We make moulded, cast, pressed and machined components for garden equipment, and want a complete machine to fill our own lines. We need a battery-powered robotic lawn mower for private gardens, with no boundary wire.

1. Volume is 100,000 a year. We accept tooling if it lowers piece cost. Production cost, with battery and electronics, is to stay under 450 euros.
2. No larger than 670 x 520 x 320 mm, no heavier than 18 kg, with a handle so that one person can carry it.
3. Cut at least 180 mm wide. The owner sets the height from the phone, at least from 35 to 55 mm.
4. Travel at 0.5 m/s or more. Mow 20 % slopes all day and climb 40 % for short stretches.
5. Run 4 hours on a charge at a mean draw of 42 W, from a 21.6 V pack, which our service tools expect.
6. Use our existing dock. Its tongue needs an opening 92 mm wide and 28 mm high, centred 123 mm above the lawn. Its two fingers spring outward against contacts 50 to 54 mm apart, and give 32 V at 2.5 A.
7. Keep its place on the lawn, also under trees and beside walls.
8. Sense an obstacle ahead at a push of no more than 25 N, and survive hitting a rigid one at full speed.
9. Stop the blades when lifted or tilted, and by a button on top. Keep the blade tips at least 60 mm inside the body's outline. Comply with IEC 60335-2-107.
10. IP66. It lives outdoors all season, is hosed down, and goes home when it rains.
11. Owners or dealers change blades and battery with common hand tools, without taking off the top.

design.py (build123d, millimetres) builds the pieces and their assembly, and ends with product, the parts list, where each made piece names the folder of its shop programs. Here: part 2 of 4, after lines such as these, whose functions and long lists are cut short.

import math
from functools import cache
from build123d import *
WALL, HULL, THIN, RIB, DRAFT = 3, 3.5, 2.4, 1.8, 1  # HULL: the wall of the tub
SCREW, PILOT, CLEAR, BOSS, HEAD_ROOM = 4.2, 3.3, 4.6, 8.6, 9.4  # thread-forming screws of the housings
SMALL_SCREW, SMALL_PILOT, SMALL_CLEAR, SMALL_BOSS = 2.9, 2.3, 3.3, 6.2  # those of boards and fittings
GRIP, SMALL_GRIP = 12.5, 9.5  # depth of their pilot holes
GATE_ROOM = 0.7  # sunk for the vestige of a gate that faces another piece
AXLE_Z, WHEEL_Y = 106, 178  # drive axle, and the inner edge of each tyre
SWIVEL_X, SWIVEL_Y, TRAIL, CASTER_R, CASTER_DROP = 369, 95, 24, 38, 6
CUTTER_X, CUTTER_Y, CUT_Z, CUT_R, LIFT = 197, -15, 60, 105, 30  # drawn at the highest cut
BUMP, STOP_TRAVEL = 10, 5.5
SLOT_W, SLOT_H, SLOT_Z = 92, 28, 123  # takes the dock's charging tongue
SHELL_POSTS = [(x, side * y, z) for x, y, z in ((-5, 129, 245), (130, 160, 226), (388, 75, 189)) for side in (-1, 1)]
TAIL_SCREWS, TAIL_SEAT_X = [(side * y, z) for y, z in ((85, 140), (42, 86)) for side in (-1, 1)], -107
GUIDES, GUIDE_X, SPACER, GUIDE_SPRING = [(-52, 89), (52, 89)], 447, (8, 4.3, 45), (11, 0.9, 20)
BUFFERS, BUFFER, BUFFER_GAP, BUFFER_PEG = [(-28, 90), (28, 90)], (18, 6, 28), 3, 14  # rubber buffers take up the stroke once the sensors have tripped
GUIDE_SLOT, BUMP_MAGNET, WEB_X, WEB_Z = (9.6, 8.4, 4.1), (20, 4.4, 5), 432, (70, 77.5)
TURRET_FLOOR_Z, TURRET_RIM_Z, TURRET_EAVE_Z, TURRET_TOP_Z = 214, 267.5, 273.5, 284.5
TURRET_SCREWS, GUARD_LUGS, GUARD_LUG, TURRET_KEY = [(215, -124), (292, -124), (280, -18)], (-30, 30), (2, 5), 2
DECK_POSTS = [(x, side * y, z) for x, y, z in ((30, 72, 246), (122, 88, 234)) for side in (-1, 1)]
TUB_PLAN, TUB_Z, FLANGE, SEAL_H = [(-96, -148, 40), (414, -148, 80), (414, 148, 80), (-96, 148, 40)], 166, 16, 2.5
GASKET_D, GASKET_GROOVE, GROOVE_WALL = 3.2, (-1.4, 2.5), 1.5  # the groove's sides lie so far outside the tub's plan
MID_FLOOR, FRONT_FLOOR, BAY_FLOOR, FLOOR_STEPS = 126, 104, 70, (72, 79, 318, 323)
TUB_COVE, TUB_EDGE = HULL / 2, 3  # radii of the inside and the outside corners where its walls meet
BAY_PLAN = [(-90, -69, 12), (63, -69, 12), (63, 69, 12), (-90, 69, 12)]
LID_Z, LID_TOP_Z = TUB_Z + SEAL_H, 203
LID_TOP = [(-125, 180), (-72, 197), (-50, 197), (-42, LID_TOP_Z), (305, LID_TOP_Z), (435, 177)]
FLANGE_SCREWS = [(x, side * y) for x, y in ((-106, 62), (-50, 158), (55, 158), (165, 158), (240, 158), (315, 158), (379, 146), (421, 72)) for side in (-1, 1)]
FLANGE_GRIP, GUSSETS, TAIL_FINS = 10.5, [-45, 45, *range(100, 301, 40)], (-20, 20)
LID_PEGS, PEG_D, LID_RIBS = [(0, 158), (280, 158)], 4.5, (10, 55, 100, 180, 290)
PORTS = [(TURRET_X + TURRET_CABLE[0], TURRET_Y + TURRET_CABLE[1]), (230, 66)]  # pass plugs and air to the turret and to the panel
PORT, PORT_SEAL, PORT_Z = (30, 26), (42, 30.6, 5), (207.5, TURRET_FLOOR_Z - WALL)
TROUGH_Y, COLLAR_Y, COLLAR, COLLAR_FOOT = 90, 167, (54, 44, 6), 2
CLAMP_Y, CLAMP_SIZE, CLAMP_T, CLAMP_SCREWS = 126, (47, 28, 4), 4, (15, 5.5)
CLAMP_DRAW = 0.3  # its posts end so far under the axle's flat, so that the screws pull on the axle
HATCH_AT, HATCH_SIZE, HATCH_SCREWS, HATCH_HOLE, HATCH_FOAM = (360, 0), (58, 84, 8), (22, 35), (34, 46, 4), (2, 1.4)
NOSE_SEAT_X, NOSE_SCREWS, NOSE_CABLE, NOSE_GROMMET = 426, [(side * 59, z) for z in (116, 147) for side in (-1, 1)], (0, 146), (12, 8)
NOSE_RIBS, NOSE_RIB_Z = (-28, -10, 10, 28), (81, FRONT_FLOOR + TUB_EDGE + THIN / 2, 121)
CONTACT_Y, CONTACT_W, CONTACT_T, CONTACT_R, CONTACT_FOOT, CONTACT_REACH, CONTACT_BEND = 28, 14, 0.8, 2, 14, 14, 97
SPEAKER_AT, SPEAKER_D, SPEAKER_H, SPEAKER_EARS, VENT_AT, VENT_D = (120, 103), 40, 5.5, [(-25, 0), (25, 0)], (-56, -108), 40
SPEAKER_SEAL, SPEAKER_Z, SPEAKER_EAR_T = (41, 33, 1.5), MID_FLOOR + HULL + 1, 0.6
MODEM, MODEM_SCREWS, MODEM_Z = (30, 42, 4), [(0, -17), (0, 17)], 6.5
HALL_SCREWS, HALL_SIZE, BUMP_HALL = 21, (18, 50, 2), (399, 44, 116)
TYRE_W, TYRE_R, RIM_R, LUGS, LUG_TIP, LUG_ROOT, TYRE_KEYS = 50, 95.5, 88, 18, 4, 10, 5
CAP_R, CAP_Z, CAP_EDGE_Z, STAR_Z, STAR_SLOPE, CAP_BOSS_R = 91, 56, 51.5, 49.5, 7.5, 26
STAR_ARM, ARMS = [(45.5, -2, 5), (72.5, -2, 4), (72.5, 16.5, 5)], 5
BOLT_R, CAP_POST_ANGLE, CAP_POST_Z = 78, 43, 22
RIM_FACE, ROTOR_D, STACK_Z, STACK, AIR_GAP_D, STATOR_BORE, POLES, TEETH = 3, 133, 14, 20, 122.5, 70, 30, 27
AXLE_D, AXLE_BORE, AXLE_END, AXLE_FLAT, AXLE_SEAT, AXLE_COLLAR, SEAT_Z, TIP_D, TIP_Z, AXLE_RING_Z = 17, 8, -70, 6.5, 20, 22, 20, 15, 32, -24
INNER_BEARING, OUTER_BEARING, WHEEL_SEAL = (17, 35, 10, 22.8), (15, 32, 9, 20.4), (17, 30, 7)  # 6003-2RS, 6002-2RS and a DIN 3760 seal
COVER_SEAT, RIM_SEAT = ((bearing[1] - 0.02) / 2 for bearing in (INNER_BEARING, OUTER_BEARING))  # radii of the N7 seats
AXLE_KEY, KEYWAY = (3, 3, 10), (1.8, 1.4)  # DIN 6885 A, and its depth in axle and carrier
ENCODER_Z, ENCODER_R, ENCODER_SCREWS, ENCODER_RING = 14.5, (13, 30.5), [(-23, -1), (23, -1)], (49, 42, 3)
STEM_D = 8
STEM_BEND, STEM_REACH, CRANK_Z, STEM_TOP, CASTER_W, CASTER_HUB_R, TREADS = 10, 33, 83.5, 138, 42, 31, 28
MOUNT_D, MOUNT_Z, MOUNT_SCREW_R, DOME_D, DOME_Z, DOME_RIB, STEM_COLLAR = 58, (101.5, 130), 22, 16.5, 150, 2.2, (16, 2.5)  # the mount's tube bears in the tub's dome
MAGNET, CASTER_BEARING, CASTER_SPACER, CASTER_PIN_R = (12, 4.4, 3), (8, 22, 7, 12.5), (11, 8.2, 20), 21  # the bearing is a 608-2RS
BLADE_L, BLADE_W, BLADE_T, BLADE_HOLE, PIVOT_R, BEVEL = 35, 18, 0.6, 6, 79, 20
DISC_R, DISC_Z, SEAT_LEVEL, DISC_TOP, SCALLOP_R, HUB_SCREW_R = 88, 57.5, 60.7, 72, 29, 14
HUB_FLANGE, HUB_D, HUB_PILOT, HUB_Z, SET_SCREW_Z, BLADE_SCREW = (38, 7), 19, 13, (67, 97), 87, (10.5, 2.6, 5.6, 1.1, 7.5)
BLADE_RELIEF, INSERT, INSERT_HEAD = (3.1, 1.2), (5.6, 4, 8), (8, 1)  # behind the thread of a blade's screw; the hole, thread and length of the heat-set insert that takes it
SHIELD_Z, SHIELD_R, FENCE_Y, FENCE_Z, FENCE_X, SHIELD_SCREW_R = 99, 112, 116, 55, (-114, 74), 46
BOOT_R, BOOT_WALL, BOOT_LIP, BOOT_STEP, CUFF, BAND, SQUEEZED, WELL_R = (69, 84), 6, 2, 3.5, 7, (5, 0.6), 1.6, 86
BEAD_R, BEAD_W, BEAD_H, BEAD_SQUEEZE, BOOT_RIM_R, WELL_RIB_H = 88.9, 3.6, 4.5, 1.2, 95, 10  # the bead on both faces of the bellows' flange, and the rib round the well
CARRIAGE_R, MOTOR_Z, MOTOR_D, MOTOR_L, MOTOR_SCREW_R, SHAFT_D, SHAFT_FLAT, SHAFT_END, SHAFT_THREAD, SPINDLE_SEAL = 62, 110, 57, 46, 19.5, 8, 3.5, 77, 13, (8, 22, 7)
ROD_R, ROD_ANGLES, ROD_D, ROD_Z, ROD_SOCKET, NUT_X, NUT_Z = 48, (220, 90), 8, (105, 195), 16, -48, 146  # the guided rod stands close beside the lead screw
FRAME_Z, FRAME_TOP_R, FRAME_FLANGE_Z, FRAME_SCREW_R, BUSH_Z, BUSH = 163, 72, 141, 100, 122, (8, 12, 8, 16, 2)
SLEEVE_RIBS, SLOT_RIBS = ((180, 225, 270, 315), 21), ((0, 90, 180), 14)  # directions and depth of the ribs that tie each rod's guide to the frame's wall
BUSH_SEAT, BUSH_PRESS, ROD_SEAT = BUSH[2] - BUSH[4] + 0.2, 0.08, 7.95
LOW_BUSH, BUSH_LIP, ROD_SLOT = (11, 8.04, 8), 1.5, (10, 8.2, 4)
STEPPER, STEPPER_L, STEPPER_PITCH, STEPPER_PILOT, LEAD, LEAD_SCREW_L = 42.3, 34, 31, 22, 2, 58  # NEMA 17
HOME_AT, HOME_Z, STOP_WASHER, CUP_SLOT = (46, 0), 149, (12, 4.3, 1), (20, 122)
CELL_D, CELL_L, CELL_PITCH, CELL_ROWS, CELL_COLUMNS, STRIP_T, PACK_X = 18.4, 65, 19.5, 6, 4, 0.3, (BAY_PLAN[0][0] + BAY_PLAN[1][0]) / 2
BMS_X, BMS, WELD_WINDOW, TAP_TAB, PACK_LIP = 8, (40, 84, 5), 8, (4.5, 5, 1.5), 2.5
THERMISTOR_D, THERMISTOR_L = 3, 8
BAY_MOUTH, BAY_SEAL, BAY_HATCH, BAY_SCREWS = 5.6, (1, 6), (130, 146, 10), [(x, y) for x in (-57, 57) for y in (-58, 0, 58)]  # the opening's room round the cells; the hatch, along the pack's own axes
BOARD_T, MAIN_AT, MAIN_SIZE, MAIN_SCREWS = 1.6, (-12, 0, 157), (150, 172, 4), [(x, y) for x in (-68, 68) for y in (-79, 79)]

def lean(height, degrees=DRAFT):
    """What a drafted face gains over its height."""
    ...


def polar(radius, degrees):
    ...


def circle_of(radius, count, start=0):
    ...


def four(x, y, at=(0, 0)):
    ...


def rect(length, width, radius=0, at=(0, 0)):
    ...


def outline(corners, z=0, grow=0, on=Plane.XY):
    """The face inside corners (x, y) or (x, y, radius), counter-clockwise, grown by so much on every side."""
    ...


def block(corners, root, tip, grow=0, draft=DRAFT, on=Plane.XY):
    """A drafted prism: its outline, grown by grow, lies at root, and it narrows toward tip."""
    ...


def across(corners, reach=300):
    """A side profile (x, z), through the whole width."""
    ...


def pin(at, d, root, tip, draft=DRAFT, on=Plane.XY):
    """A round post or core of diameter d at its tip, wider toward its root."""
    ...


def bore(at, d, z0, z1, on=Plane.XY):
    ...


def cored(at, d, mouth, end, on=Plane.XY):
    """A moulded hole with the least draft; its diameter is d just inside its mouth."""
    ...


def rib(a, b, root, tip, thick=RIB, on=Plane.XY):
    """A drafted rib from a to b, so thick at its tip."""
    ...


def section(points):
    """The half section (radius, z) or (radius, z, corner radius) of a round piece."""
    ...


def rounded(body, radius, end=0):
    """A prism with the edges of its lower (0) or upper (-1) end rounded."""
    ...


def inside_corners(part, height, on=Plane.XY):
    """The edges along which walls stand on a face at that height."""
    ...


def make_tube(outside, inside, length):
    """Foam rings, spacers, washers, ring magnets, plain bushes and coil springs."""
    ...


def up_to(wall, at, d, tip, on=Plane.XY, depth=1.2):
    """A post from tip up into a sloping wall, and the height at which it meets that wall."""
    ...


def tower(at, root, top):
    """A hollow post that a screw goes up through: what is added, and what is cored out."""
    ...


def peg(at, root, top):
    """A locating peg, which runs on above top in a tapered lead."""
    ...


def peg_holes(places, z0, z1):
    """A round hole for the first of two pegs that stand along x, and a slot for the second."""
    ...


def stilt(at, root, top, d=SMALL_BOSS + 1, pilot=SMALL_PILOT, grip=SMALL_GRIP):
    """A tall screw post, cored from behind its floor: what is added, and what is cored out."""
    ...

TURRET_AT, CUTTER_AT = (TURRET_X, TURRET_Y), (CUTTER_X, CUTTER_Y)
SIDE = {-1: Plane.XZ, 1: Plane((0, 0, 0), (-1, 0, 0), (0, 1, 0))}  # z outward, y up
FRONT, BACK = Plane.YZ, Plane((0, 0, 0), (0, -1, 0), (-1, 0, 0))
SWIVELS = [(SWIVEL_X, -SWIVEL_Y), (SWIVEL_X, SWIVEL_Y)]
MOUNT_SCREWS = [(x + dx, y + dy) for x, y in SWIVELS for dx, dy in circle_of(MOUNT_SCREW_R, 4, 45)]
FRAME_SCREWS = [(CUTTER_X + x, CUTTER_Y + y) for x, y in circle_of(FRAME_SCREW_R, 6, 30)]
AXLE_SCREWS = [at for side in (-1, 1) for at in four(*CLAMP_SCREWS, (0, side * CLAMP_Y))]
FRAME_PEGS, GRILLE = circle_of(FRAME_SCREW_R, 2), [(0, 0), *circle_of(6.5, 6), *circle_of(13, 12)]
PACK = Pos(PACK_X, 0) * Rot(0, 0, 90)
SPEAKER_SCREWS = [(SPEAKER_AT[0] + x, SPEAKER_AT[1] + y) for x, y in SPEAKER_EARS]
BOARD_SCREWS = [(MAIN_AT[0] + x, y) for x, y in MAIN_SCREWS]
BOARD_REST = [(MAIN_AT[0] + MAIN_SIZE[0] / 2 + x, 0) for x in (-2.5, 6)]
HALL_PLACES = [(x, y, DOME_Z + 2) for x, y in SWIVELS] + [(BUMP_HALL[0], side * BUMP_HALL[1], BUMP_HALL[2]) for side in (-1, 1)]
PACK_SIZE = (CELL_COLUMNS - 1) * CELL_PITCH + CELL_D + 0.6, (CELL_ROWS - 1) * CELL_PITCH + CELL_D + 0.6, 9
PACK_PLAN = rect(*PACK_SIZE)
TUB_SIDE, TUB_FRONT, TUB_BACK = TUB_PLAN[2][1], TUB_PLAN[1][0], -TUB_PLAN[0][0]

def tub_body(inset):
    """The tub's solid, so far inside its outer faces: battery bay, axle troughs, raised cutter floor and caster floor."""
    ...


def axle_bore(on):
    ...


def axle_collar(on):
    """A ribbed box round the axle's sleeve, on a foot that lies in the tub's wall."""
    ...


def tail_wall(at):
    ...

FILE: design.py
@cache
def make_tub(sides=True):
    """The lower half of the sealed chassis"""
    mid, front, rear, clamp_z = MID_FLOOR + HULL, FRONT_FLOOR + HULL, AXLE_Z + HULL, AXLE_Z + AXLE_FLAT - CLAMP_DRAW
    with BuildPart() as tub:
        add(tub_body(0))
        fillet([edge for edge in inside_corners(tub.part, AXLE_Z) if abs(edge.center().Y) > TROUGH_Y - 1], TUB_COVE)  # round the axle troughs
        add(block(TUB_PLAN, TUB_Z, TUB_Z - WALL, FLANGE))
        fillet(inside_corners(tub.part, TUB_Z - WALL), TUB_COVE)
        for on in SIDE.values():  # back wall of each axle collar
            add(block(rect(COLLAR[0] + 10, WALL, at=(0, TUB_SIDE - 2.75)), AXLE_Z + TUB_EDGE, AXLE_Z - COLLAR[1] / 2 - 3, draft=0.55).rotate(Axis.Z, 180 * (on is SIDE[-1])))
            fillet(tub.edges(Select.NEW).sort_by(Axis(on.origin, on.z_dir)).filter_by(lambda edge: edge.length > 10)[0], TUB_COVE)  # runs on along floor and trough
        add([rib((BAY_PLAN[0][0] + 2, y), (2 - TUB_BACK - FLANGE, y), TUB_Z - 1, BAY_FLOOR + 3, 1.4) for y in TAIL_FINS])
        fillet(tub.edges(Select.NEW).filter_by(lambda edge: edge.length > 40), THIN / 2)  # runs on down each flank
        add(tub_body(HULL), mode=Mode.SUBTRACT)
        add([pin(at, DOME_D + 2 * THIN, front - 1, DOME_Z) for at in SWIVELS])  # closed domes over the caster stems
        fillet(tub.edges(Select.NEW), THIN / 2)
        for inner in (GASKET_GROOVE[0] - GROOVE_WALL, GASKET_GROOVE[1]):  # the gasket's groove
            add(block(TUB_PLAN, TUB_Z, LID_Z, inner + GROOVE_WALL).cut(block(TUB_PLAN, LID_Z, TUB_Z, inner + 0.05)))
        posts, cores = [pin(at, BOSS, TUB_Z - 1, LID_Z) for at in FLANGE_SCREWS], [bore(at, CLEAR, TUB_Z - 4, LID_Z) for at in FLANGE_SCREWS]
        for places, root, top in ((FRAME_SCREWS, mid, FRAME_FLANGE_Z), (AXLE_SCREWS, rear, clamp_z)):  # screws from above
            posts += [pin(at, BOSS, root - 1, top) for at in places]
            cores += [cored(at, PILOT, top, min(root, top - GRIP)) for at in places]
        posts += [pin(at, BOSS, rear - 1, clamp_z - GRIP - 2) for at in AXLE_SCREWS]
        posts += [block(rect(6, CLAMP_SIZE[1], at=(0, side * CLAMP_Y)), AXLE_Z - AXLE_D / 2 - 1, AXLE_Z - AXLE_D / 2) for side in (-1, 1)]  # a saddle under each clamp
        for places, floor in ((MOUNT_SCREWS + four(*HATCH_SCREWS, HATCH_AT), FRONT_FLOOR), ([(PACK_X - y, x) for x, y in BAY_SCREWS], BAY_FLOOR)):  # screws from below
            posts += [pin(at, BOSS, floor + HULL - 1, floor + GRIP + 2) for at in places]
            cores += [cored(at, PILOT, floor, floor + GRIP) for at in places]
        posts += [peg(at, TUB_Z - 1, LID_Z + WALL) for at in LID_PEGS] + [peg((CUTTER_X + x, CUTTER_Y + y), mid - 1, FRAME_FLANGE_Z + WALL) for x, y in FRAME_PEGS]
        posts += [rib((FLOOR_STEPS[2], y), (TUB_FRONT, y), front - 1, MID_FLOOR, DOME_RIB) & tub_body(HULL / 2) for _, y in SWIVELS]  # carry a knock on a caster from its dome to the walls
        cores += [rounded(pin(at, DOME_D, FRONT_FLOOR, DOME_Z - THIN), THIN / 2, -1) for at in SWIVELS]
        hall_screws = [(x, y + side * HALL_SCREWS, z) for x, y, z in HALL_PLACES for side in (-1, 1)]
        for post, holes in [stilt(at, rear - 1, MAIN_AT[2]) for at in BOARD_SCREWS] + [stilt(at, front - 1, at[2]) for at in hall_screws[:4]]:
            posts.append(post)
            cores += holes
        posts += [pin(at, SMALL_BOSS, front - 1, at[2]) for at in hall_screws[4:]]
        cores += [cored(at, SMALL_PILOT, at[2], front - 0.8) for at in hall_screws[4:]]
        posts += [rib((x, side * (TUB_SIDE - 3)), (x, side * (TUB_SIDE - 15)), (mid if x > FLOOR_STEPS[1] else rear) - 1, TUB_Z - WALL, 1.4) for x in GUSSETS for side in (-1, 1)]
        posts += [rib((FLOOR_STEPS[1] + 2, y), (FLOOR_STEPS[2] - 2, y), mid - 1, mid + 9) for y in (14 - TUB_SIDE, TUB_SIDE - 14)]
        outside, inside = (pin(CUTTER_AT, 2 * FRAME_SCREW_R + side * RIB, mid - 1, mid + WELL_RIB_H, side * 0.6) for side in (1, -1))
        posts.append(outside.cut(inside))  # ties the lift frame's posts, and keeps the floor flat under the bellows' bead
        posts.append(rib(*BOARD_REST, AXLE_Z + 0.5, MAIN_AT[2], 1.4))  # takes the push on the main board's front sockets
        posts += [pin(at, SMALL_BOSS, mid - 1, SPEAKER_Z + SPEAKER_H - SPEAKER_EAR_T) for at in SPEAKER_SCREWS]
        cores += [cored(at, SMALL_PILOT, SPEAKER_Z + SPEAKER_H - SPEAKER_EAR_T, mid - 1.6) for at in SPEAKER_SCREWS]
        cores += [bore((at[0] + x, at[1] + y), 3, floor, floor + HULL) for at, floor in ((SPEAKER_AT, MID_FLOOR), (VENT_AT, AXLE_Z)) for x, y in GRILLE]
        cores += [pin(CUTTER_AT, 2 * WELL_R, mid, MID_FLOOR), block(rect(*HATCH_HOLE, HATCH_AT), front, FRONT_FLOOR), PACK * block(PACK_PLAN, BAY_FLOOR + HULL, BAY_FLOOR, BAY_MOUTH)]
        add(posts)
        add(cores, mode=Mode.SUBTRACT)
        if sides:
            posts, cores = [], [bore(NOSE_CABLE, NOSE_GROMMET[0], TUB_FRONT - 6, TUB_FRONT + 1, FRONT)]
            for on in SIDE.values():
                posts.append(axle_collar(on))
                cores += [axle_bore(on), pin((0, AXLE_Z), AXLE_D - 0.5, COLLAR_Y + 1, COLLAR_Y - 2.5, 20, on)]  # with a lead-in for the O-ring
            for at, on, wall, seat in [(at, FRONT, TUB_FRONT - lean(TUB_Z - at[1]), NOSE_SEAT_X) for at in NOSE_SCREWS] + [(at, BACK, tail_wall(at), -TAIL_SEAT_X) for at in TAIL_SCREWS]:
                posts.append(pin(at, BOSS, wall - 1, seat, on=on))
                cores.append(cored(at, PILOT, seat, wall - 0.3, on))
            add(posts)
            add(cores, mode=Mode.SUBTRACT)
    return tub.part


def make_gasket():
    """Moulded gasket of round section between tub and lid, squeezed by a fifth"""
    path = outline(TUB_PLAN, SEAL_H / 2, sum(GASKET_GROOVE) / 2).outer_wire()
    with BuildPart() as gasket:
        with BuildSketch(Plane(path @ 0, (path % 0).cross(Vector(0, 0, 1)), path % 0)):
            Circle(GASKET_D / 2)
        sweep(path=path)
    return gasket.part


def lid_body(inset):
    with BuildPart() as body:
        add(block(TUB_PLAN, LID_Z, 215, -0.2 - inset, 2))
        first, *bends, last = ((x, z - inset) for x, z in LID_TOP)
        add(across([first, *((x, z, 2 * WALL) for x, z in bends), last, (last[0], 230), (first[0], 230)]), mode=Mode.SUBTRACT)
        fillet(body.edges().group_by(Axis.Z)[-1].sort_by(Axis.Y)[-1], 1.5 * WALL - inset)  # runs on all round the top
    return body.part


def lid_top(x):
    (x0, z0), (x1, z1) = next(pair for pair in zip(LID_TOP, LID_TOP[1:]) if pair[1][0] >= x)
    return z0 + (z1 - z0) * (x - x0) / (x1 - x0)


def make_lid():
    """The upper half of the sealed chassis, with the towers that carry deck and shell"""
    ears = [at for at in SHELL_POSTS if abs(at[1]) > TUB_SIDE]
    with BuildPart() as lid:
        add(lid_body(0))
        add(block(TUB_PLAN, LID_Z, LID_Z + WALL, FLANGE))
        fillet(inside_corners(lid.part, LID_Z + WALL), WALL / 2)
        add(lid_body(WALL), mode=Mode.SUBTRACT)
        posts, cores = [], []
        for at in SHELL_POSTS + DECK_POSTS:
            post, holes = tower(at, LID_Z if at in ears else lid_top(at[0]) - 6, at[2])
            posts.append(post if at in ears else post.split(Plane((at[0], 0, lid_top(at[0]) - WALL / 2), z_dir=(lid_top(at[0]) - lid_top(at[0] + 1), 0, 1))))
            cores += holes
        for at in FLANGE_SCREWS:
            posts.append(pin(at, BOSS, LID_Z + 1, LID_Z + FLANGE_GRIP))
            cores.append(cored(at, PILOT, LID_Z, LID_Z + FLANGE_GRIP))
        for at in TURRET_SCREWS:
            seat = TURRET_FLOOR_Z - WALL
            posts += [pin(at, BOSS, LID_TOP_Z - 1, seat), pin(at, BOSS, LID_TOP_Z - 1, seat - GRIP - 2)]
            cores.append(cored(at, PILOT, seat, seat - GRIP))
        y = TURRET_SCREWS[0][1]
        posts += [rib((x, -y), (x, y), LID_TOP_Z - 1, LID_TOP_Z - 9) for x in LID_RIBS] + [rib((6, side * y), (303, side * y), LID_TOP_Z - 1, LID_TOP_Z - 11) for side in (-1, 1)]
        for at in PORTS:  # a raised seat for the seal, and a collar that pilots what stands on it
            posts += [pin(at, PORT_SEAL[0] + 2, LID_TOP_Z - 1, PORT_Z[0]), pin(at, PORT[0], PORT_Z[0] - 1, PORT_Z[1] + WALL)]
            cores += [rounded(pin(at, PORT_SEAL[0] - 4, LID_TOP_Z - WALL, PORT_Z[0] - WALL), WALL / 2, -1), pin(at, PORT[1], PORT_Z[0] - WALL, PORT_Z[1] + WALL)]
        add(posts)
        add(cores + peg_holes(LID_PEGS, LID_Z, LID_Z + WALL), mode=Mode.SUBTRACT)
        fillet(inside_corners(lid.part, LID_TOP_Z), WALL / 2)
    return lid.part


def make_hatch():
    """Floor hatch between the casters; it carries the modem."""
    with BuildPart() as hatch:
        add(block(rect(*HATCH_SIZE), -HATCH_FOAM[1], -HATCH_FOAM[1] - THIN, draft=5))
        add([pin(at, BOSS, -2, 0) for at in four(*HATCH_SCREWS)] + [pin(at, SMALL_BOSS, -2, MODEM_Z) for at in MODEM_SCREWS])
        add([bore(at, CLEAR, -5, 0) for at in four(*HATCH_SCREWS)] + [cored(at, SMALL_PILOT, MODEM_Z, -2) for at in MODEM_SCREWS], mode=Mode.SUBTRACT)
    return hatch.part


def make_hatch_seal():
    with BuildPart() as seal:
        extrude(outline(rect(*HATCH_HOLE), grow=6), HATCH_FOAM[0])
        extrude(outline(rect(*HATCH_HOLE), grow=1), HATCH_FOAM[0], mode=Mode.SUBTRACT)
    return seal.part


def make_port_seal():
    """Foam ring, squeezed by 30 %"""
    return make_tube(*PORT_SEAL)


def make_speaker_seal():
    """Foam ring, squeezed by a third"""
    return make_tube(*SPEAKER_SEAL)


def make_axle_clamp():
    """Lies in the axle's notch, and holds it against turning and sliding"""
    with BuildPart() as clamp:
        extrude(outline(rect(*CLAMP_SIZE)), CLAMP_T)
        with Locations(*four(*CLAMP_SCREWS)):
            Hole(CLEAR / 2)
    return clamp.part


CONTACT_SCREWS = [(side * (CONTACT_Y + CONTACT_FOOT / 2 + 0.5), SLOT_Z) for side in (-1, 1)]
CONTACT_LEADS = [(side * (CONTACT_Y + 2), SLOT_Z + 4.5) for side in (-1, 1)]


def make_nose():
    """Charging socket, and the two sleeves that guide the bumper."""
    back, face, mouth = NOSE_SEAT_X, NOSE_SEAT_X + WALL, GUIDE_X - 0.5
    slot, seat = rect(SLOT_W, SLOT_H, 11, (0, SLOT_Z)), GUIDE_X - GUIDE_SPRING[2]
    low, sill, high = NOSE_RIB_Z
    tub = TUB_FRONT - lean(TUB_Z - sill)
    with BuildPart() as nose:
        with BuildPart() as ribs:  # carry a knock from the buffers to the edge of the tub's floor
            add([rib((y, low), (y, high), back + 1, tub + 1, on=FRONT) for y in NOSE_RIBS] + [rib((y, z), (y, sill), back + 1, tub + 1, on=FRONT) for y, z in GUIDES])
            add(rib((GUIDES[0][0] - 4, sill), (GUIDES[1][0] + 4, sill), back + 1, tub + 0.05, THIN, FRONT))
            fillet(ribs.edges(Select.NEW).filter_by(lambda edge: edge.length > 2 * WALL), THIN / 2)
        add(block(rect(134, 76, 8, (0, 117)), back, face, on=FRONT))
        add(block(slot, face - 1, mouth, 2.8, on=FRONT).cut(block(slot, mouth, face - 1, 0.4, on=FRONT)))
        add([pin(at, SPACER[0] + 6, back + 1, GUIDE_X - SPACER[2], on=FRONT) for at in GUIDES] + [pin(at, GUIDE_SPRING[0] + 5, face - 1, GUIDE_X - BUMP, on=FRONT) for at in GUIDES])
        fillet(inside_corners(nose.part, face, FRONT), THIN / 2)
        fillet(inside_corners(nose.part, back, FRONT), RIB / 2)
        add([pin(at, SMALL_BOSS, back + 1, face - SMALL_GRIP - 2, on=FRONT) for at in CONTACT_SCREWS] + [pin(at, BUFFER[1] + 0.2, face - 1, face + BUFFER_PEG, 0.55, FRONT) for at in BUFFERS])
        add([rib((y - 5, z + dz), (y + 4, z + dz), face - 1, face + 2, on=FRONT) for y, z in CONTACT_SCREWS for dz in (-CONTACT_W / 2 - 1.1, CONTACT_W / 2 + 1.1)])  # keep each contact from turning
        add([block(rect(*GUIDE_SLOT, at), seat, GUIDE_X - SPACER[2], 0, -0.55, FRONT) for at in GUIDES], mode=Mode.SUBTRACT)  # oval, so that one corner of the bumper can give alone
        add([pin(at, GUIDE_SPRING[0] + 0.6, mouth, seat, on=FRONT) for at in GUIDES], mode=Mode.SUBTRACT)
        add([bore(at, CLEAR, back, face, FRONT) for at in NOSE_SCREWS] + [cored(at, SMALL_PILOT, face, face - SMALL_GRIP, FRONT) for at in CONTACT_SCREWS], mode=Mode.SUBTRACT)
        add([bore(at, 3, back, face, FRONT) for at in CONTACT_LEADS] + [cored(at, 3, face + BUFFER_PEG, face, FRONT) for at in BUFFERS], mode=Mode.SUBTRACT)
    return nose.part


def make_contact():
    """A foot along +x, and a plate that leans out, so that the dock's sprung finger rides up it"""
    t, r = CONTACT_T, CONTACT_R
    way, bend = Vector(*polar(1, 180 - CONTACT_BEND)), Vector(0, r + t)
    out = Vector(-way.Y, way.X)
    with BuildPart() as contact:
        with BuildSketch(Plane.XZ):
            with BuildLine():
                for radius in (r, r + t):
                    Line((CONTACT_FOOT, r + t - radius), (0, r + t - radius))
                    RadiusArc((0, r + t - radius), bend + out * radius, radius)
                    Line(bend + out * radius, bend + out * radius + way * CONTACT_REACH)
                Line((CONTACT_FOOT, 0), (CONTACT_FOOT, t))
                Line(*(bend + out * radius + way * CONTACT_REACH for radius in (r, r + t)))
            make_face()
        extrude(amount=CONTACT_W / 2, both=True)
        add(bore((CONTACT_FOOT / 2 + 0.5, 0), SMALL_CLEAR, 0, t), mode=Mode.SUBTRACT)
    return contact.part


# ---- Drive wheel
COVER_SCREWS, CAP_POSTS = circle_of(BOLT_R, ARMS, CAP_POST_ANGLE + 36), circle_of(BOLT_R, ARMS, CAP_POST_ANGLE)
KEY_ANGLES = [CAP_POST_ANGLE + 18 + 72 * k for k in range(TYRE_KEYS)]
RIM_END, COVER_FACE = TIP_Z + OUTER_BEARING[2], RIM_FACE - 4


def make_tyre():
    lug = [(TYRE_R - 1.5, -LUG_ROOT / 2 - 0.4), (math.sqrt(AXLE_Z**2 - LUG_TIP**2 / 4), -LUG_TIP / 2)]
    lug += [(x, -y) for x, y in lug[::-1]]
    seat = RIM_R - 1.7  # stretched over the rim by 2 %
    with BuildPart() as tyre:
        revolve(section([(CAP_R + 0.3, 0), (TYRE_R, 0, 0.8), (TYRE_R, TYRE_W, 0.8), (CAP_R + 0.3, TYRE_W), (CAP_R + 0.3, TYRE_W - 4), (seat, TYRE_W - 4), (seat, RIM_FACE + 3), (CAP_R + 0.3, RIM_FACE + 3)]))
        for row, (low, high) in enumerate(((TYRE_W / 2, TYRE_W - 1), (1, TYRE_W / 2))):  # two staggered rows
            add([block(lug, low, high, draft=0).rotate(Axis.Z, (k + row / 2) * 360 / LUGS) for k in range(LUGS)])
        add([block(rect(4, 6.4, at=(RIM_R - 0.4, 0)), 0, TYRE_W, draft=0).rotate(Axis.Z, a) for a in KEY_ANGLES], mode=Mode.SUBTRACT)  # keyways
    return tyre.part


def make_hub_cap():
    star = [(*tuple(Vector(x, y).rotate(Axis.Z, 360 * k / ARMS))[:2], r) for k in range(ARMS) for x, y, r in STAR_ARM]
    rise, skirt = CAP_Z + 0.5 - STAR_Z, TYRE_W - 4
    slope = math.degrees(math.atan2(STAR_SLOPE, rise))
    with BuildPart() as cap:
        for inset, mode in ((0, Mode.ADD), (THIN, Mode.SUBTRACT)):
            with BuildPart(mode=mode) as body:
                revolve(section([(0, skirt - inset), (CAP_R - inset, skirt - inset), (CAP_R - 0.3 - inset, CAP_EDGE_Z - inset, 2.8 - inset), (66, CAP_Z - inset, 120 - inset), (0, CAP_Z - inset)]))
                wide = [(x, y, r + 7 * (k % 3 == 0)) for k, (x, y, r) in enumerate(star)]
                add(block(wide, STAR_Z - inset, CAP_Z + 0.5 - inset, inset * 0.4, -slope), mode=Mode.SUBTRACT)
                add(Solid.make_cone(CAP_BOSS_R - inset * 0.6, CAP_BOSS_R - 3.5 - inset * 0.6, 4.5, Plane((0, 0, STAR_Z - inset))))
                floor = STAR_Z - inset
                flanks = body.faces().filter_by(lambda face: face.bounding_box().min.Z < floor + 0.1)
                crests = flanks.edges().filter_by(lambda edge: edge.center().Z > floor + 1)
                fillet(crests if inset else inside_corners(body.part, floor), THIN / 2)  # the corners that are hollow on this side of the wall
        split(bisect_by=Plane((CAP_R - GATE_ROOM, 0, skirt), z_dir=(1, 0, lean(1))), keep=Keep.BOTTOM)  # land for the gate, inside the tyre
        posts = [(at, *up_to(cap.part, at, BOSS, CAP_POST_Z)) for at in CAP_POSTS]
        add([post for _, post, _ in posts])
        add([cored(at, PILOT, CAP_POST_Z, height - 0.6) for at, _, height in posts], mode=Mode.SUBTRACT)
    return cap.part


RIM_RING, RIM_BOSS_Z = (ROTOR_D / 2 + 2.6, 1.6), TIP_Z + 1  # O-ring recess, and the mouth of the bearing seat

def make_rim(stock=0.0):
    """Rotor drum and tyre seat in one die casting; stock: what the lathe takes off."""
    r, face, web, end, top, seat = ROTOR_D / 2, RIM_FACE - stock, RIM_FACE + 3, RIM_END + 3, TYRE_W - 4, RIM_SEAT
    inside = [(0, RIM_END + 2), (12.5, RIM_END + 2), (12.7, RIM_END - stock), (seat - 1.8 * stock, RIM_END - stock)]
    inside += [(seat - stock, RIM_BOSS_Z)] if stock else [(seat, RIM_BOSS_Z + 0.5), (seat + 0.5, RIM_BOSS_Z)]
    inside += [(seat + 3.5, RIM_BOSS_Z), (seat + 4, RIM_END, 1.5), (r - 2.6, RIM_END, 1.5), (r - 2.3, STACK_Z + STACK - stock), (r - 2.6 * stock, STACK_Z + STACK - stock)]
    inside += [(r - stock, face)] if stock else [(r, face + RIM_RING[1] + 0.5), (r + 0.5, face + RIM_RING[1]), (RIM_RING[0], face + RIM_RING[1]), (RIM_RING[0], face)]
    outside = [(CAP_R, face), (CAP_R - 0.1, web), (RIM_R + 0.4, web), (RIM_R - 0.1, top), (RIM_R - 2.3, top), (RIM_R - 3.4, web + 1, 1.5), (r + 3.8, web + 1, 1.5), (r + 2.2, end, 4), (seat + 3, end), (seat + 1, end + 2), (0, end + 2)]
    with BuildPart() as rim:
        revolve(section(inside + outside))
        add([rib(polar(r + 1, a), polar(RIM_R - 1.8, a), web, end - 4, 2) for a in range(CAP_POST_ANGLE + 18, 360 + CAP_POST_ANGLE, 36)])
        add([pin(at, BOSS + 0.4, web, CAP_POST_Z, 2) for at in CAP_POSTS] + [pin(at, BOSS - 0.6, web, web + 11, 2) for at in COVER_SCREWS])
        add([block(rect(3.4, 6, at=(RIM_R - 0.3, 0)), web - 1, TYRE_W - 9, draft=0.6).rotate(Axis.Z, a) for a in KEY_ANGLES])
        add([pin(at, CLEAR, face, CAP_POST_Z, 1.4) for at in CAP_POSTS], mode=Mode.SUBTRACT)
        add([pin(at, 2.5, face, web + 11, 1.4) if stock else bore(at, 4, face, web + 11) for at in COVER_SCREWS], mode=Mode.SUBTRACT)
    return rim.part


COVER_END, COVER_HUB_Z, COVER_SPIGOT_Z = -WHEEL_SEAL[2] - 2.5, INNER_BEARING[2] + 1, RIM_FACE + 5


def make_motor_cover(stock=0.0):
    """Ribbed inner cover, with the seats of seal, bearing and encoder ring."""
    seal, seat, spigot, hub, web = WHEEL_SEAL[1] / 2, COVER_SEAT, ROTOR_D / 2 - 0.03, ENCODER_RING[1] / 2 - 0.03, COVER_FACE + 3
    floor, top = COVER_END + 2, COVER_HUB_Z
    if stock:
        centre = [(10.3, COVER_END), (10.2, floor + stock), (seal - 1.8 * stock, floor + stock), (seal - stock, stock), (seat - 2 * stock, stock), (seat - stock, top), (hub + stock, top)]
        edge = [(spigot + stock, COVER_SPIGOT_Z), (spigot + 1.4 * stock, RIM_FACE + stock), (BOLT_R + 6, RIM_FACE + stock)]
    else:
        centre = [(10.3, COVER_END), (10.2, floor), (seal, floor), (seal, -0.5), (seal + 0.5, 0), (seat, 0), (seat, top - 0.5), (seat + 0.5, top), (hub, top), (hub, top - 3), (hub + 0.7, top - 3)]
        edge = [(spigot - 0.5, COVER_SPIGOT_Z), (spigot, COVER_SPIGOT_Z - 0.5), (spigot, RIM_FACE), (BOLT_R + 6, RIM_FACE)]
    with BuildPart() as cover:
        revolve(section([*centre, (hub + 1.1, web, 1.5), (spigot - 3.3, web, 1.5), (spigot - 2.9, COVER_SPIGOT_Z), *edge, (BOLT_R + 5.8, COVER_FACE), (seal + 4.5, COVER_FACE, 2), (seal + 3.5, COVER_END, 1)]))
        add([rib(polar(hub, a), polar(spigot - 2.5, a), web - 1, web + 4.5, 2.2) for a in range(0, 360, 30)])
        add([pin(at, CLEAR, RIM_FACE + 1, COVER_FACE, 2) for at in CAP_POSTS + COVER_SCREWS], mode=Mode.SUBTRACT)
    return cover.part


CARRIER_WEB, CARRIER_WINDOW, CARRIER_WINDOW_R = SEAT_Z + 3, 10, 22.5


def carrier_keyway():
    """It turns the lead's window to the axle's cross hole."""
    reach = AXLE_SEAT / 2 + KEYWAY[1]
    return rect(AXLE_KEY[0], reach, at=(0, reach / 2))


def make_carrier(stock=0.0):
    """Spider between axle and stator"""
    r, seat, web, low, high, hub = STATOR_BORE / 2 - 0.03, AXLE_SEAT / 2, CARRIER_WEB, STACK_Z - 3, STACK_Z + STACK, TIP_Z - 1
    middle = [(seat - 1.8 * stock, SEAT_Z + 0.5 + 1.8 * stock), (seat + 0.5, SEAT_Z), (seat + 3.4, SEAT_Z)]
    rim = [(r + 1.8 * stock, STACK_Z + stock), (r + stock, high)] if stock else [(r, STACK_Z), (r, high - 0.5), (r - 0.5, high)]
    with BuildPart() as carrier:
        revolve(section([*middle, (seat + 3.6, web, 1), (r - 3.4, web, 1), (r - 2.8, low), (r + 3, low), (r + 2.9, STACK_Z + stock), *rim, (r - 2.6, high), (r - 3.2, web + 3, 1), (seat + 3.8, web + 3, 1), (seat + 3.5, hub), (seat - stock, hub)]))
        add([pin(at, 7, web + 1, ENCODER_Z + BOARD_T, 2) for at in ENCODER_SCREWS])
        add([pin(at, CARRIER_WINDOW, web + 4, web - 1, 3) for at in circle_of(CARRIER_WINDOW_R, 3, 90)], mode=Mode.SUBTRACT)
        add(block(rect(2, 20, at=(r + 3.6, 0)), high, low, draft=0.6).moved(Pos(-lean(high - low, 0.6), 0)), mode=Mode.SUBTRACT)  # land for the gate
        if not stock:
            add([block(carrier_keyway(), SEAT_Z, hub, draft=0), *(bore(at, 3, ENCODER_Z, high) for at in ENCODER_SCREWS)], mode=Mode.SUBTRACT)
    return carrier.part


AXLE_RING, AXLE_GROOVE, AXLE_HOLE, AXLE_HOLE_Z, SLEEVE = (14.5, 1.5), (14.7, 2), 7.5, 15, (6.7, 7)
KEY_Z, KEY_FLOOR = SEAT_Z + AXLE_KEY[2] / 2 + 0.5, AXLE_SEAT / 2 - KEYWAY[0]
PRESS, SLIP, END_FLOAT = 0.03, 0.02, 0.2  # the stator's seat; the seats of the standing inner rings; the wheel's play along the axle


def axle_profile(stock=0.0):
    """(radius, z) from the inner end to the tip; stock: what the grinder takes off the bearing seats."""
    r, collar, seat, tip, shoulder = (AXLE_D - SLIP) / 2 + stock, AXLE_COLLAR / 2, (AXLE_SEAT + PRESS) / 2, (TIP_D - SLIP) / 2 + stock, TIP_Z - END_FLOAT
    return [(r - 0.8, AXLE_END), (r, AXLE_END + 2), (r, INNER_BEARING[2]), (collar, INNER_BEARING[2]), (collar, SEAT_Z), (seat, SEAT_Z), (seat, TIP_Z - 1), (seat - 0.4, shoulder), (tip, shoulder), (tip, RIM_END - 0.6), (tip - 0.6, RIM_END)]


def make_axle():
    """Fixed hollow axle; the motor's lead runs through it."""
    with BuildPart() as axle:
        revolve(section([(AXLE_BORE / 2, AXLE_END), *axle_profile(), (0, RIM_END), (0, AXLE_HOLE_Z + 5.5), (AXLE_BORE / 2, AXLE_HOLE_Z + 4)]))
        revolve(section(rect(4, AXLE_GROOVE[1], at=(AXLE_GROOVE[0] / 2 + 2, AXLE_RING_Z))), mode=Mode.SUBTRACT)
        with Locations((0, AXLE_FLAT + 5, CLAMP_Y - WHEEL_Y)):
            Box(2 * AXLE_D, 10, CLAMP_SIZE[1] + 0.2, mode=Mode.SUBTRACT)
        add(bore((0, AXLE_HOLE_Z), AXLE_HOLE, 0, AXLE_D, SIDE[1]), mode=Mode.SUBTRACT)
        with BuildSketch(SIDE[1].offset(KEY_FLOOR)), Locations((0, KEY_Z)):
            SlotOverall(AXLE_KEY[2], AXLE_KEY[0], rotation=90)
        extrude(amount=AXLE_KEY[1], mode=Mode.SUBTRACT)
    return axle.part


# ---- Caster
def stem_corners():
    """The rod's centre line: down the swivel, out, back and down to the axle, and in through the wheel."""
    return [Vector(0, 0, STEM_TOP), Vector(0, 0, CRANK_Z), Vector(0, -STEM_REACH, CRANK_Z), Vector(-TRAIL, -STEM_REACH, CASTER_R), Vector(-TRAIL, CASTER_END, CASTER_R)]


STEM_THREAD, CASTER_END = 12, CASTER_SPACER[2] / 2 + CASTER_BEARING[2]


def make_stem():
    corners = stem_corners()
    with BuildPart() as stem:
        with BuildLine():
            FilletPolyline(*corners, radius=STEM_BEND)
        with BuildSketch(Plane.XY.offset(STEM_TOP)):
            Circle(STEM_D / 2)
        sweep()
        add([Solid.make_cylinder(2, STEM_THREAD, Plane(end, z_dir=inner - end)) for end, inner in (corners[:2], corners[:2:-1])], mode=Mode.SUBTRACT)
    return stem.part


def make_stem_collar():
    """Swaged onto the stem."""
    with BuildPart() as collar:
        Cylinder(STEM_COLLAR[0] / 2, STEM_COLLAR[1], align=(Align.CENTER, Align.CENTER, Align.MIN))
        Hole(STEM_D / 2)
    return collar.part


def make_caster_mount():
    (low, high), r, seat = MOUNT_Z, MOUNT_D / 2, (BUSH[1] - BUSH_PRESS) / 2
    with BuildPart() as mount:
        revolve(section([(seat, low), (r - 2, low), (r - 1.9, low - 3.5), (r - 0.2, low - 3.5), (r, FRONT_FLOOR), (seat + 2.9, FRONT_FLOOR), (seat + 2.4, high), (seat, high),
                         (seat, high - BUSH_SEAT), (seat - 0.7, high - BUSH_SEAT), (seat - 0.5, low + BUSH_SEAT), (seat, low + BUSH_SEAT)]))
        add([rib(polar(11, a), polar(r - 1.8, a), low + 1, low - 3, 1.5) for a in range(0, 360, 90) for a in (a - 18, a + 18)])
        add([bore(at, CLEAR, low, FRONT_FLOOR) for at in circle_of(MOUNT_SCREW_R, 4, 45)], mode=Mode.SUBTRACT)
    return mount.part


def make_caster_half():
    """Half of a caster's hub, with a bearing behind its face. Two are pinned and welded together inside the tread."""
    r, w, hole, seat, end = CASTER_HUB_R, CASTER_W / 2, STEM_COLLAR[0] / 2 + 0.5, (CASTER_BEARING[1] - BUSH_PRESS) / 2, CASTER_END
    (peg_at, socket_at), grip = circle_of(CASTER_PIN_R, 2, 90), CASTER_SPACER[2] / 2
    with BuildPart() as half:
        revolve(section([(hole, end), (seat + 0.2, end), (seat + 0.5, 0), (seat + 2.1, 0), (seat + 2.4, w - 3.6), (15, w - 3.6), (16, w - 3.6 + 1.2),
                         (r - 2.6, w - THIN), (r - 2.2, 0), (r - 0.3, 0), (r, w - 2), (r + 1.5, w - 2), (r + 1.3, w, 1),
                         (18, w), (17, w - 1.2), (15.4, w - 1.2), (15, w - 0.4), (14, w - 0.4), (13.6, w - 1.2), (hole + 0.1, w - 1.2)]))
        add([rib(polar(seat + 1.8, a), polar(r - 2, a), w - 2, 2, 1.3) for a in range(30, 360, 60)])  # two of them brace the peg and its socket
        add([block([(seat, end + 1), (seat, grip), (seat + 0.8, grip - 2), (seat + 0.8, end + 1)], -0.6, 0.6, draft=0, on=Plane.XZ).rotate(Axis.Z, a) for a in range(0, 360, 30)])  # straight crush ribs in the drafted bore grip the bearing
        add([pin(peg_at, 3.4, w - 2, 0), pin(peg_at, 2.8, 1, -3), pin(socket_at, 5.4, w - 2, 0)])
        add(cored(socket_at, 3, 0, w - 3), mode=Mode.SUBTRACT)
    return half.part


def make_caster_tread():
    r, edge, w = CASTER_HUB_R - 0.9, CASTER_HUB_R + 2.4, CASTER_W / 2 - 2  # stretched over the hub
    with BuildPart() as tread:
        with BuildSketch(Plane.XZ):
            with BuildLine():
                for side in (-1, 1):
                    Spline((CASTER_R, 0), (CASTER_R - 1.4, side * 12), (edge, side * w), tangents=((0, side), (-1, side * 0.7)))
                Polyline((edge, w), (r, w), (r, -w), (edge, -w))
            make_face()
        revolve()
        with PolarLocations(CASTER_R + 0.2, TREADS, 180 / TREADS):
            Box(2, 1.3, CASTER_W, mode=Mode.SUBTRACT)
    return tread.part


# ---- Cutter and lift
RODS, SHIELD_SCREWS = [polar(ROD_R, a) for a in ROD_ANGLES], circle_of(SHIELD_SCREW_R, 4, 65)
NUT_SCREWS, CARRIAGE_Z = [(NUT_X, -8), (NUT_X, 8)], SHIELD_Z + SQUEEZED


def make_carriage(reamed=True):
    """Watertight motor cup that the lead screw lifts, with a beaded rim for the bellows; the rods' sockets are reamed"""
    low, r, top, seal, seal_z = CARRIAGE_Z, MOTOR_D / 2 + 0.4, FRAME_Z - WALL, SPINDLE_SEAL[1] / 2, MOTOR_Z - 3 - SPINDLE_SEAL[2]
    floor, cuff, socket, cove = low + WALL, low + CUFF, ROD_Z[0] + ROD_SOCKET, THIN / 2
    rim = [(CARRIAGE_R - 0.1, low), (CARRIAGE_R, cuff), (CARRIAGE_R + 1, cuff + 1), (CARRIAGE_R + 0.9, cuff + 2.4), (CARRIAGE_R - 2.4, cuff + 2.4), (CARRIAGE_R - 2.6, floor, cove)]
    with BuildPart() as carriage:
        revolve(section([(5, seal_z - 2), (seal + 2.4, seal_z - 2), (seal + 3, MOTOR_Z - WALL, cove), (r + 0.3, MOTOR_Z - WALL, cove), (r + 0.5, low), *rim, (r + 3.4, floor, cove),
                         (r + 2.8, top), (r + 0.6, top), (r, MOTOR_Z, cove), (12.6, MOTOR_Z), (12.6, MOTOR_Z - 2.2), (seal, MOTOR_Z - 2.8), (seal, seal_z), (5, seal_z)]))
        add([block(rect(12, CUP_SLOT[0], at=(r, 0)), top, CUP_SLOT[1]).rotate(Axis.Z, a) for a in range(0, 360, 60)], mode=Mode.SUBTRACT)  # let air reach the motor
        post, holes = stilt(HOME_AT, low + 1, HOME_Z, BOSS, PILOT, GRIP)
        add([post, pin((NUT_X, 0), 14.4, low + 1, NUT_Z, 0.55), *(pin(at, SMALL_BOSS - 0.6, low + 1, NUT_Z, 0.55) for at in NUT_SCREWS)])
        add([*(pin(at, ROD_D + 6, low + 1, socket) for at in RODS), *(pin(at, BOSS, low + 1, low + GRIP + 2) for at in SHIELD_SCREWS)])
        add([rib(polar(r + 2, a), polar(CARRIAGE_R - 2, a), low + 1, socket - 1) for a in (*ROD_ANGLES, 25, 130, 180, 275, 310)])
        add([*holes, *(cored(at, PILOT, low, low + GRIP) for at in SHIELD_SCREWS), *(cored(at, ROD_SEAT - 0.6, socket, floor) for at in RODS)], mode=Mode.SUBTRACT)
        if reamed:
            add([bore(at, ROD_SEAT, ROD_Z[0], socket) for at in RODS], mode=Mode.SUBTRACT)
        add([cored((NUT_X, 0), 10.5, NUT_Z, floor), *(cored(at, SMALL_PILOT, NUT_Z, NUT_Z - 8) for at in NUT_SCREWS), *(bore(at, CLEAR, MOTOR_Z - WALL, MOTOR_Z) for at in circle_of(MOTOR_SCREW_R, 4, 45))], mode=Mode.SUBTRACT)
    return carriage.part


HOME_BOARD_Z = FRAME_Z + 2


def make_lift_frame():
    """Bridge over the cutter well: a sleeve that guides one rod, a slot that keeps the other from swinging, the lift motor's seat, and a foot that clamps the bellows"""
    top, flange, foot, cove = FRAME_Z, FRAME_FLANGE_Z, MID_FLOOR + HULL + BEAD_H - BEAD_SQUEEZE, WALL / 2
    hall, (sleeve, slot), lip = [(HOME_AT[0], side * HALL_SCREWS) for side in (-1, 1)], RODS, BUSH_Z + BUSH_LIP
    with BuildPart() as frame:
        revolve(section([(20, top - WALL), (FRAME_TOP_R, top - WALL, cove), (WELL_R + 1, flange, cove), (BEAD_R - WALL / 2, foot), (BEAD_R + WALL / 2, foot), (WELL_R + 4.6, flange, cove), (FRAME_SCREW_R + 6, flange), (FRAME_SCREW_R + 5.9, flange + WALL),
                         (WELL_R + 2.4, flange + WALL, cove), (73.6, top, cove + WALL), (20.1, top)]))
        add([pin(sleeve, BUSH[1] + 5, top - 1, BUSH_Z), *(pin(slot, BUSH[1] + 3, top - 1, z) for z in (top + BUSH[4], top - 15))] + [pin(at, SMALL_BOSS, top - 1, z) for at in hall for z in (HOME_BOARD_Z, HOME_BOARD_Z - SMALL_GRIP)])
        room = Solid.make_cone(WELL_R + WALL, FRAME_TOP_R, top - 1 - flange, Plane.XY.offset(flange))  # ends inside the sloping wall
        add([(Pos(at) * rib((0, 0), polar(WELL_R, a), top - 1, top - depth)) & room for at, (angles, depth) in zip(RODS, (SLEEVE_RIBS, SLOT_RIBS)) for a in angles])
        add([bore(sleeve, BUSH[1] - BUSH_PRESS, top - BUSH_SEAT, top), pin(sleeve, LOW_BUSH[0] + 0.2, top, lip + LOW_BUSH[2], 0.55), bore(sleeve, LOW_BUSH[0] - BUSH_PRESS, lip, lip + LOW_BUSH[2])], mode=Mode.SUBTRACT)
        add([bore(sleeve, ROD_D + 1, BUSH_Z, lip), Pos(slot) * block(rect(*ROD_SLOT), top + BUSH[4], top - 16, 0, -0.55).rotate(Axis.Z, sum(ROD_ANGLES) / 2 + 90)], mode=Mode.SUBTRACT)
        add([bore((NUT_X, 0), STEPPER_PILOT + 0.2, top - WALL, top), *(bore(at, 3.4, top - WALL, top) for at in four(STEPPER_PITCH / 2, STEPPER_PITCH / 2, (NUT_X, 0)))], mode=Mode.SUBTRACT)
        add([bore(at, CLEAR, flange, top) for at in circle_of(FRAME_SCREW_R, 6, 30)] + [cored(at, SMALL_PILOT, HOME_BOARD_Z, top - 10) for at in hall] + peg_holes(FRAME_PEGS, flange, flange + WALL), mode=Mode.SUBTRACT)
    return frame.part


BAND_Z = CARRIAGE_Z + 1


def bellows_sides():
    """The bellows' outer and inner face as (radius, z), from its cuff to its flange."""
    (narrow, wide), low, cuff, seat, proud = BOOT_R, CARRIAGE_Z, CARRIAGE_Z + CUFF, CARRIAGE_R + BOOT_LIP, (BEAD_H - BOOT_LIP) / 2
    high = MID_FLOOR + HULL + proud - BEAD_SQUEEZE / 2
    below, above = ([(BEAD_R - BEAD_W / 2, root, 0.5), (BEAD_R - BEAD_W / 4, crest, 1.2), (BEAD_R + BEAD_W / 4, crest, 1.2), (BEAD_R + BEAD_W / 2, root, 0.5)]
                    for root, crest in ((high, high - proud), (high + BOOT_LIP, high + BOOT_LIP + proud)))
    folds = [(wide if k % 2 else narrow, cuff + k * BOOT_STEP) for k in range(1, 6)]
    outer = [(seat + 1.2, low), (seat + 1.2, BAND_Z), (seat, BAND_Z), (seat, cuff - 0.9), *folds, (wide - 4, high), *below, (BOOT_RIM_R, high)]
    inner = [(CARRIAGE_R, low), (CARRIAGE_R, cuff), *((r - BOOT_WALL, z) for r, z in folds[:-1]), (wide - 2.4, folds[-1][1] + 0.8), (wide - 6.6, high + BOOT_LIP), *above, (BOOT_RIM_R, high + BOOT_LIP)]
    return outer, inner


def make_bellows():
    """Seals the carriage to the tub's floor. A band clamps its cuff under the carriage's bead, and the lift frame the bead on its flange, which the frame's posts centre"""
    outer, inner = bellows_sides()
    with BuildPart() as bellows:
        revolve(section(outer + inner[::-1]))
    return bellows.part


def make_rod():
    """Guide rod, knurled into the carriage"""
    length, r = ROD_Z[1] - ROD_Z[0], ROD_D / 2
    with BuildPart() as rod:
        revolve(section([(0, 0), (r - 0.5, 0), (r, 0.5), (r, length - 0.5), (r - 0.5, length), (2, length), (2, length - STEM_THREAD), (0, length - STEM_THREAD)]))
    return rod.part


def make_shield():
    """Lobed plate over the disc, with a ribbed fence down each side."""
    (rear, front), y, top = FENCE_X, FENCE_Y, SHIELD_Z
    plan = [(rear, -y, 22), (front, -y, 14), (SHIELD_R + 2, -34, 80), (SHIELD_R + 2, 34, 80), (front, y, 14), (rear, y, 22)]
    with BuildPart() as shield:
        add(block(plan, FENCE_Z + WALL, top))
        add(block(plan, FENCE_Z, FENCE_Z + WALL, 3.6) & block(rect(400, 2 * y + 12, at=(rear + 210, 0)), 0, top, draft=0))
        add([rib((x, side * (y - 2)), (x, side * (y + 1.8)), FENCE_Z + 1, top - 1, 1.6) for x in range(rear + 24, front - 14, 13) for side in (-1, 1)])
        add(block(plan, FENCE_Z - 1, top - WALL, -WALL + 0.1), mode=Mode.SUBTRACT)
        lip = top - 10  # open ahead for the grass, and behind for the clippings
        add([across([(front - 6, 0), (150, 0), (150, lip), (front + 6, lip), (front - 5, FENCE_Z)]), across([(-150, 0), (rear + 18, 0), (rear + 17, FENCE_Z), (rear + 6, FENCE_Z + 4), (rear + 4, lip), (-150, lip)])], mode=Mode.SUBTRACT)
        add([pin(at, BOSS, top - 1, CARRIAGE_Z) for at in SHIELD_SCREWS])
        add([pin((0, 0), HUB_FLANGE[0] + 6, top, top - WALL), *(bore(at, CLEAR, top - WALL, CARRIAGE_Z) for at in SHIELD_SCREWS)], mode=Mode.SUBTRACT)
    return shield.part


PIVOTS, HUB_SCREWS = circle_of(PIVOT_R, 3, 90), circle_of(HUB_SCREW_R, 3, 90)


def make_disc():
    """Dished blade disc; each blade swings in a scallop of its underside. Its closed centre keeps the shaft's end screw from backing out."""
    low, seat, top, r, pilot, cap, cove = DISC_Z, SEAT_LEVEL, DISC_TOP, DISC_R, HUB_PILOT / 2 + 0.1, HUB_Z[0] - 0.3, THIN / 2
    with BuildPart() as disc:
        revolve(section([(0, cap - 2), (pilot + 2, cap - 2), (pilot + 2.2, top - WALL, 1), (23, top - WALL, WALL / 2), (35, low, 6), (r - 9, low), (r - 6, seat, cove), (r, seat, 2), (r + 0.3, top), (r - 2, top), (r - 2.4, seat + THIN, cove),
                         (r - 7.2, seat + THIN), (r - 10.2, low + THIN), (36, low + THIN, 3.6), (24, top), (pilot + 0.1, top), (pilot, cap), (0, cap)]))
        add([pin(at, 2 * SCALLOP_R + 4, low + 2.2, seat + THIN, 20) & bore((0, 0), 2 * r - 14, low, top) for at in PIVOTS])
        add([rounded(pin(at, 2 * SCALLOP_R, low - 1, seat, 20), cove, -1) for at in PIVOTS], mode=Mode.SUBTRACT)
        fillet(inside_corners(disc.part, low + THIN), cove)
        add([pin(at, 2 * INSERT[0], seat + 1, seat + INSERT[2]) for at in PIVOTS])
        add([bore(at, INSERT[0], seat, seat + INSERT[2]) for at in PIVOTS] + [bore(at, CLEAR, top - WALL, top) for at in HUB_SCREWS], mode=Mode.SUBTRACT)
    return disc.part


SHAFT_CONE = [(CLEAR / 2, SHAFT_END), (SHAFT_D / 2, SHAFT_END + lean((SHAFT_D - CLEAR) / 2, 31))]  # the shaft's end has the angle of a drill's point


def make_disc_hub(machined=True):
    """The end screw draws it onto the shaft's end; the set screw on the flat drives it."""
    (low, high), r, flange, seat = HUB_Z, HUB_D / 2, HUB_FLANGE[0] / 2, DISC_TOP + HUB_FLANGE[1]
    inside = [(3.75, high), (3, SHAFT_END + 1), (CLEAR / 2, SHAFT_END + 1), (CLEAR / 2 + 0.15, DISC_TOP), (4.3, DISC_TOP), (4.5, low)]
    with BuildPart() as hub:
        revolve(section([(HUB_PILOT / 2 - 0.2, low, 0.6), (HUB_PILOT / 2, DISC_TOP), (flange, DISC_TOP), (flange - 0.2, seat, 1), (r + 0.5, seat, 1), (r, high, 1), *inside]))
        if machined:
            revolve(section([(0, SHAFT_END), *SHAFT_CONE, (SHAFT_D / 2, high), (0, high)]), mode=Mode.SUBTRACT)
            add([bore((0, SET_SCREW_Z), 4, 0, HUB_D, FRONT), *(bore(at, 4, DISC_TOP, seat) for at in HUB_SCREWS)], mode=Mode.SUBTRACT)
    return hub.part


BLADE_TIP, BLADE_EDGE = math.sqrt(CUT_R**2 - (BLADE_W / 2) ** 2) - PIVOT_R, BLADE_W / 2 + 0.1


def blade_plan():
    heel, w = BLADE_TIP - BLADE_L, BLADE_W / 2
    return [(heel, 4 - w, 1), (heel + 4, -w, 1), (BLADE_TIP, -w, 0.5), (BLADE_TIP, w, 0.5), (heel + 4, w, 1), (heel, w - 4, 1)]


def make_blade():
    """Razor blade, ground on both long edges so that it cuts either way round."""
    w, run = BLADE_EDGE, BLADE_T / math.tan(math.radians(BEVEL))
    with BuildPart() as blade:
        extrude(outline(blade_plan()), BLADE_T)
        Hole(BLADE_HOLE / 2)
        add(block([(-w, 0), (w, 0), (w - run, BLADE_T), (run - w, BLADE_T)], -BLADE_L, BLADE_L, draft=0, on=FRONT), mode=Mode.INTERSECT)
    return blade.part


def blade_screw_profile(shank=2):
    """(radius, z) from the head's crown to the tip; the shoulder bears on z = 0."""
    head, head_h, shoulder, shoulder_h, length = BLADE_SCREW
    return [(0, -shoulder_h - head_h), (head / 2 - 1.5, -shoulder_h - head_h), (head / 2, -shoulder_h - 1), (head / 2, -shoulder_h), (shoulder / 2, -shoulder_h), (shoulder / 2, 0), (shank, 0), (shank, length), (0, length)]


def make_blade_screw():
    with BuildPart() as screw:
        revolve(section(blade_screw_profile()))
        add(make_tube(5, *BLADE_RELIEF), mode=Mode.SUBTRACT)
        with BuildSketch(Plane.XY.offset(blade_screw_profile()[0][1])):
            RegularPolygon(1.5, 6, major_radius=False)
        extrude(amount=1.8, mode=Mode.SUBTRACT)
    return screw.part


# ---- Battery
PACK_Z = BAY_FLOOR
CELL_Z = PACK_Z + THIN + STRIP_T
COLUMNS, ROWS = ([(k - (count - 1) / 2) * CELL_PITCH for k in range(count)] for count in (CELL_COLUMNS, CELL_ROWS))
STRIP_W, PEGS = 8, [(x + CELL_PITCH / 2, y + CELL_PITCH / 2) for x in COLUMNS[:-1] for y in ROWS[:-1]]
PACK_TOP, PACK_SCREWS = CELL_Z + CELL_L + STRIP_T + THIN, four(CELL_PITCH, 2 * CELL_PITCH)
PACK_LEADS = [(COLUMNS[0] + CELL_PITCH / 2, y) for y in (ROWS[0], ROWS[-1])]
TAP_X = COLUMNS[0] - 6.5  # in the hollow between two cells, at the pack's side
PACK_TAPS, PACK_HALF = [(TAP_X, y + CELL_PITCH / 2) for y in ROWS[:-1]], (PACK_TOP - PACK_Z) / 2
# The thermistor touches the two middle cells of an outer column, at half their height and away from the charger's heat
THERMISTOR_X, THERMISTOR_Z = COLUMNS[-1] + math.sqrt((CELL_D + THERMISTOR_D) ** 2 - CELL_PITCH ** 2) / 2, CELL_Z + (CELL_L - THERMISTOR_L) / 2


def cell_holder(screws=()):
    """Half of the pack's case, open toward +z, with a hollow peg between every four cells; some pegs take screws."""
    with BuildPart() as holder:
        add(rounded(block(PACK_PLAN, PACK_HALF, 0, THIN + lean(PACK_HALF)), THIN))
        add(rounded(block(PACK_PLAN, PACK_HALF, THIN, lean(PACK_HALF)), THIN / 2), mode=Mode.SUBTRACT)
        add([pin(at, BOSS, 1, GRIP + 2 if at in screws else 9) for at in PEGS])
        add([cored(at, PILOT, 0, GRIP) if at in screws else pin(at, 5.4, 9, 0) for at in PEGS], mode=Mode.SUBTRACT)
    return holder.part


def make_cell_tray():
    """The lower strips are welded to the cells, and their taps soldered, through its windows."""
    with BuildPart() as tray:
        add(cell_holder(PACK_SCREWS))
        add([bore((x, y), WELD_WINDOW, 0, THIN) for x in COLUMNS for y in ROWS] + [bore(at, 4, 0, 2 * THIN) for at in PACK_TAPS[::2]], mode=Mode.SUBTRACT)
    return tray.part


def make_cell_cover():
    """Drawn open side up; its collar goes over the tray's rim, and is welded to it."""
    rim, top = THIN + lean(PACK_HALF), PACK_HALF + PACK_LIP
    with BuildPart() as cover:
        add(cell_holder())
        add(block(PACK_PLAN, top, PACK_HALF - THIN, rim + 1.8).cut(block(PACK_PLAN, top, PACK_HALF, rim + 0.2), block(PACK_PLAN, PACK_HALF, PACK_HALF - THIN, rim - 1)))
        add(block(rect(6, 8, at=(PACK_SIZE[0] / 2 + rim + 2, 0)), top, PACK_HALF, draft=3), mode=Mode.SUBTRACT)  # clears the vestige of the tray's gate
        add([bore(at, 5, 0, THIN) for at in PACK_LEADS] + [bore(at, 4, 0, 2 * THIN) for at in (*PACK_TAPS, (THERMISTOR_X, 0))], mode=Mode.SUBTRACT)
    return cover.part


PAD_HOLES = [(at, BOSS + 1) for at in PACK_SCREWS]


def make_pack_pad():
    """Foam that covers the tray's windows."""
    with BuildPart() as pad:
        extrude(outline(PACK_PLAN), HATCH_FOAM[0])
        add([bore(at, d, 0, HATCH_FOAM[0]) for at, d in PAD_HOLES], mode=Mode.SUBTRACT)
    return pad.part


def make_battery_hatch():
    """Closes the bay from below. The pack is screwed into its cradle, and comes out with it."""
    top = -HATCH_FOAM[1]
    with BuildPart() as hatch:
        add(block(rect(*BAY_HATCH), top, top - WALL, draft=5))
        add(block(PACK_PLAN, top - 1, 8, BAY_MOUTH - 0.5).cut(block(PACK_PLAN, 8, top - 1, THIN + 0.6)))
        add([pin(at, BOSS, top - 1, 0) for at in BAY_SCREWS + PACK_SCREWS])
        add([bore(at, CLEAR, top - WALL, 0) for at in BAY_SCREWS + PACK_SCREWS], mode=Mode.SUBTRACT)
    return hatch.part


def make_battery_seal():
    with BuildPart() as seal:
        extrude(outline(PACK_PLAN, grow=BAY_MOUTH + BAY_SEAL[1]), HATCH_FOAM[0])
        extrude(outline(PACK_PLAN, grow=BAY_MOUTH + BAY_SEAL[0]), HATCH_FOAM[0], mode=Mode.SUBTRACT)
    return seal.part


STRIP_L = (CELL_COLUMNS - 1) * CELL_PITCH + STRIP_W
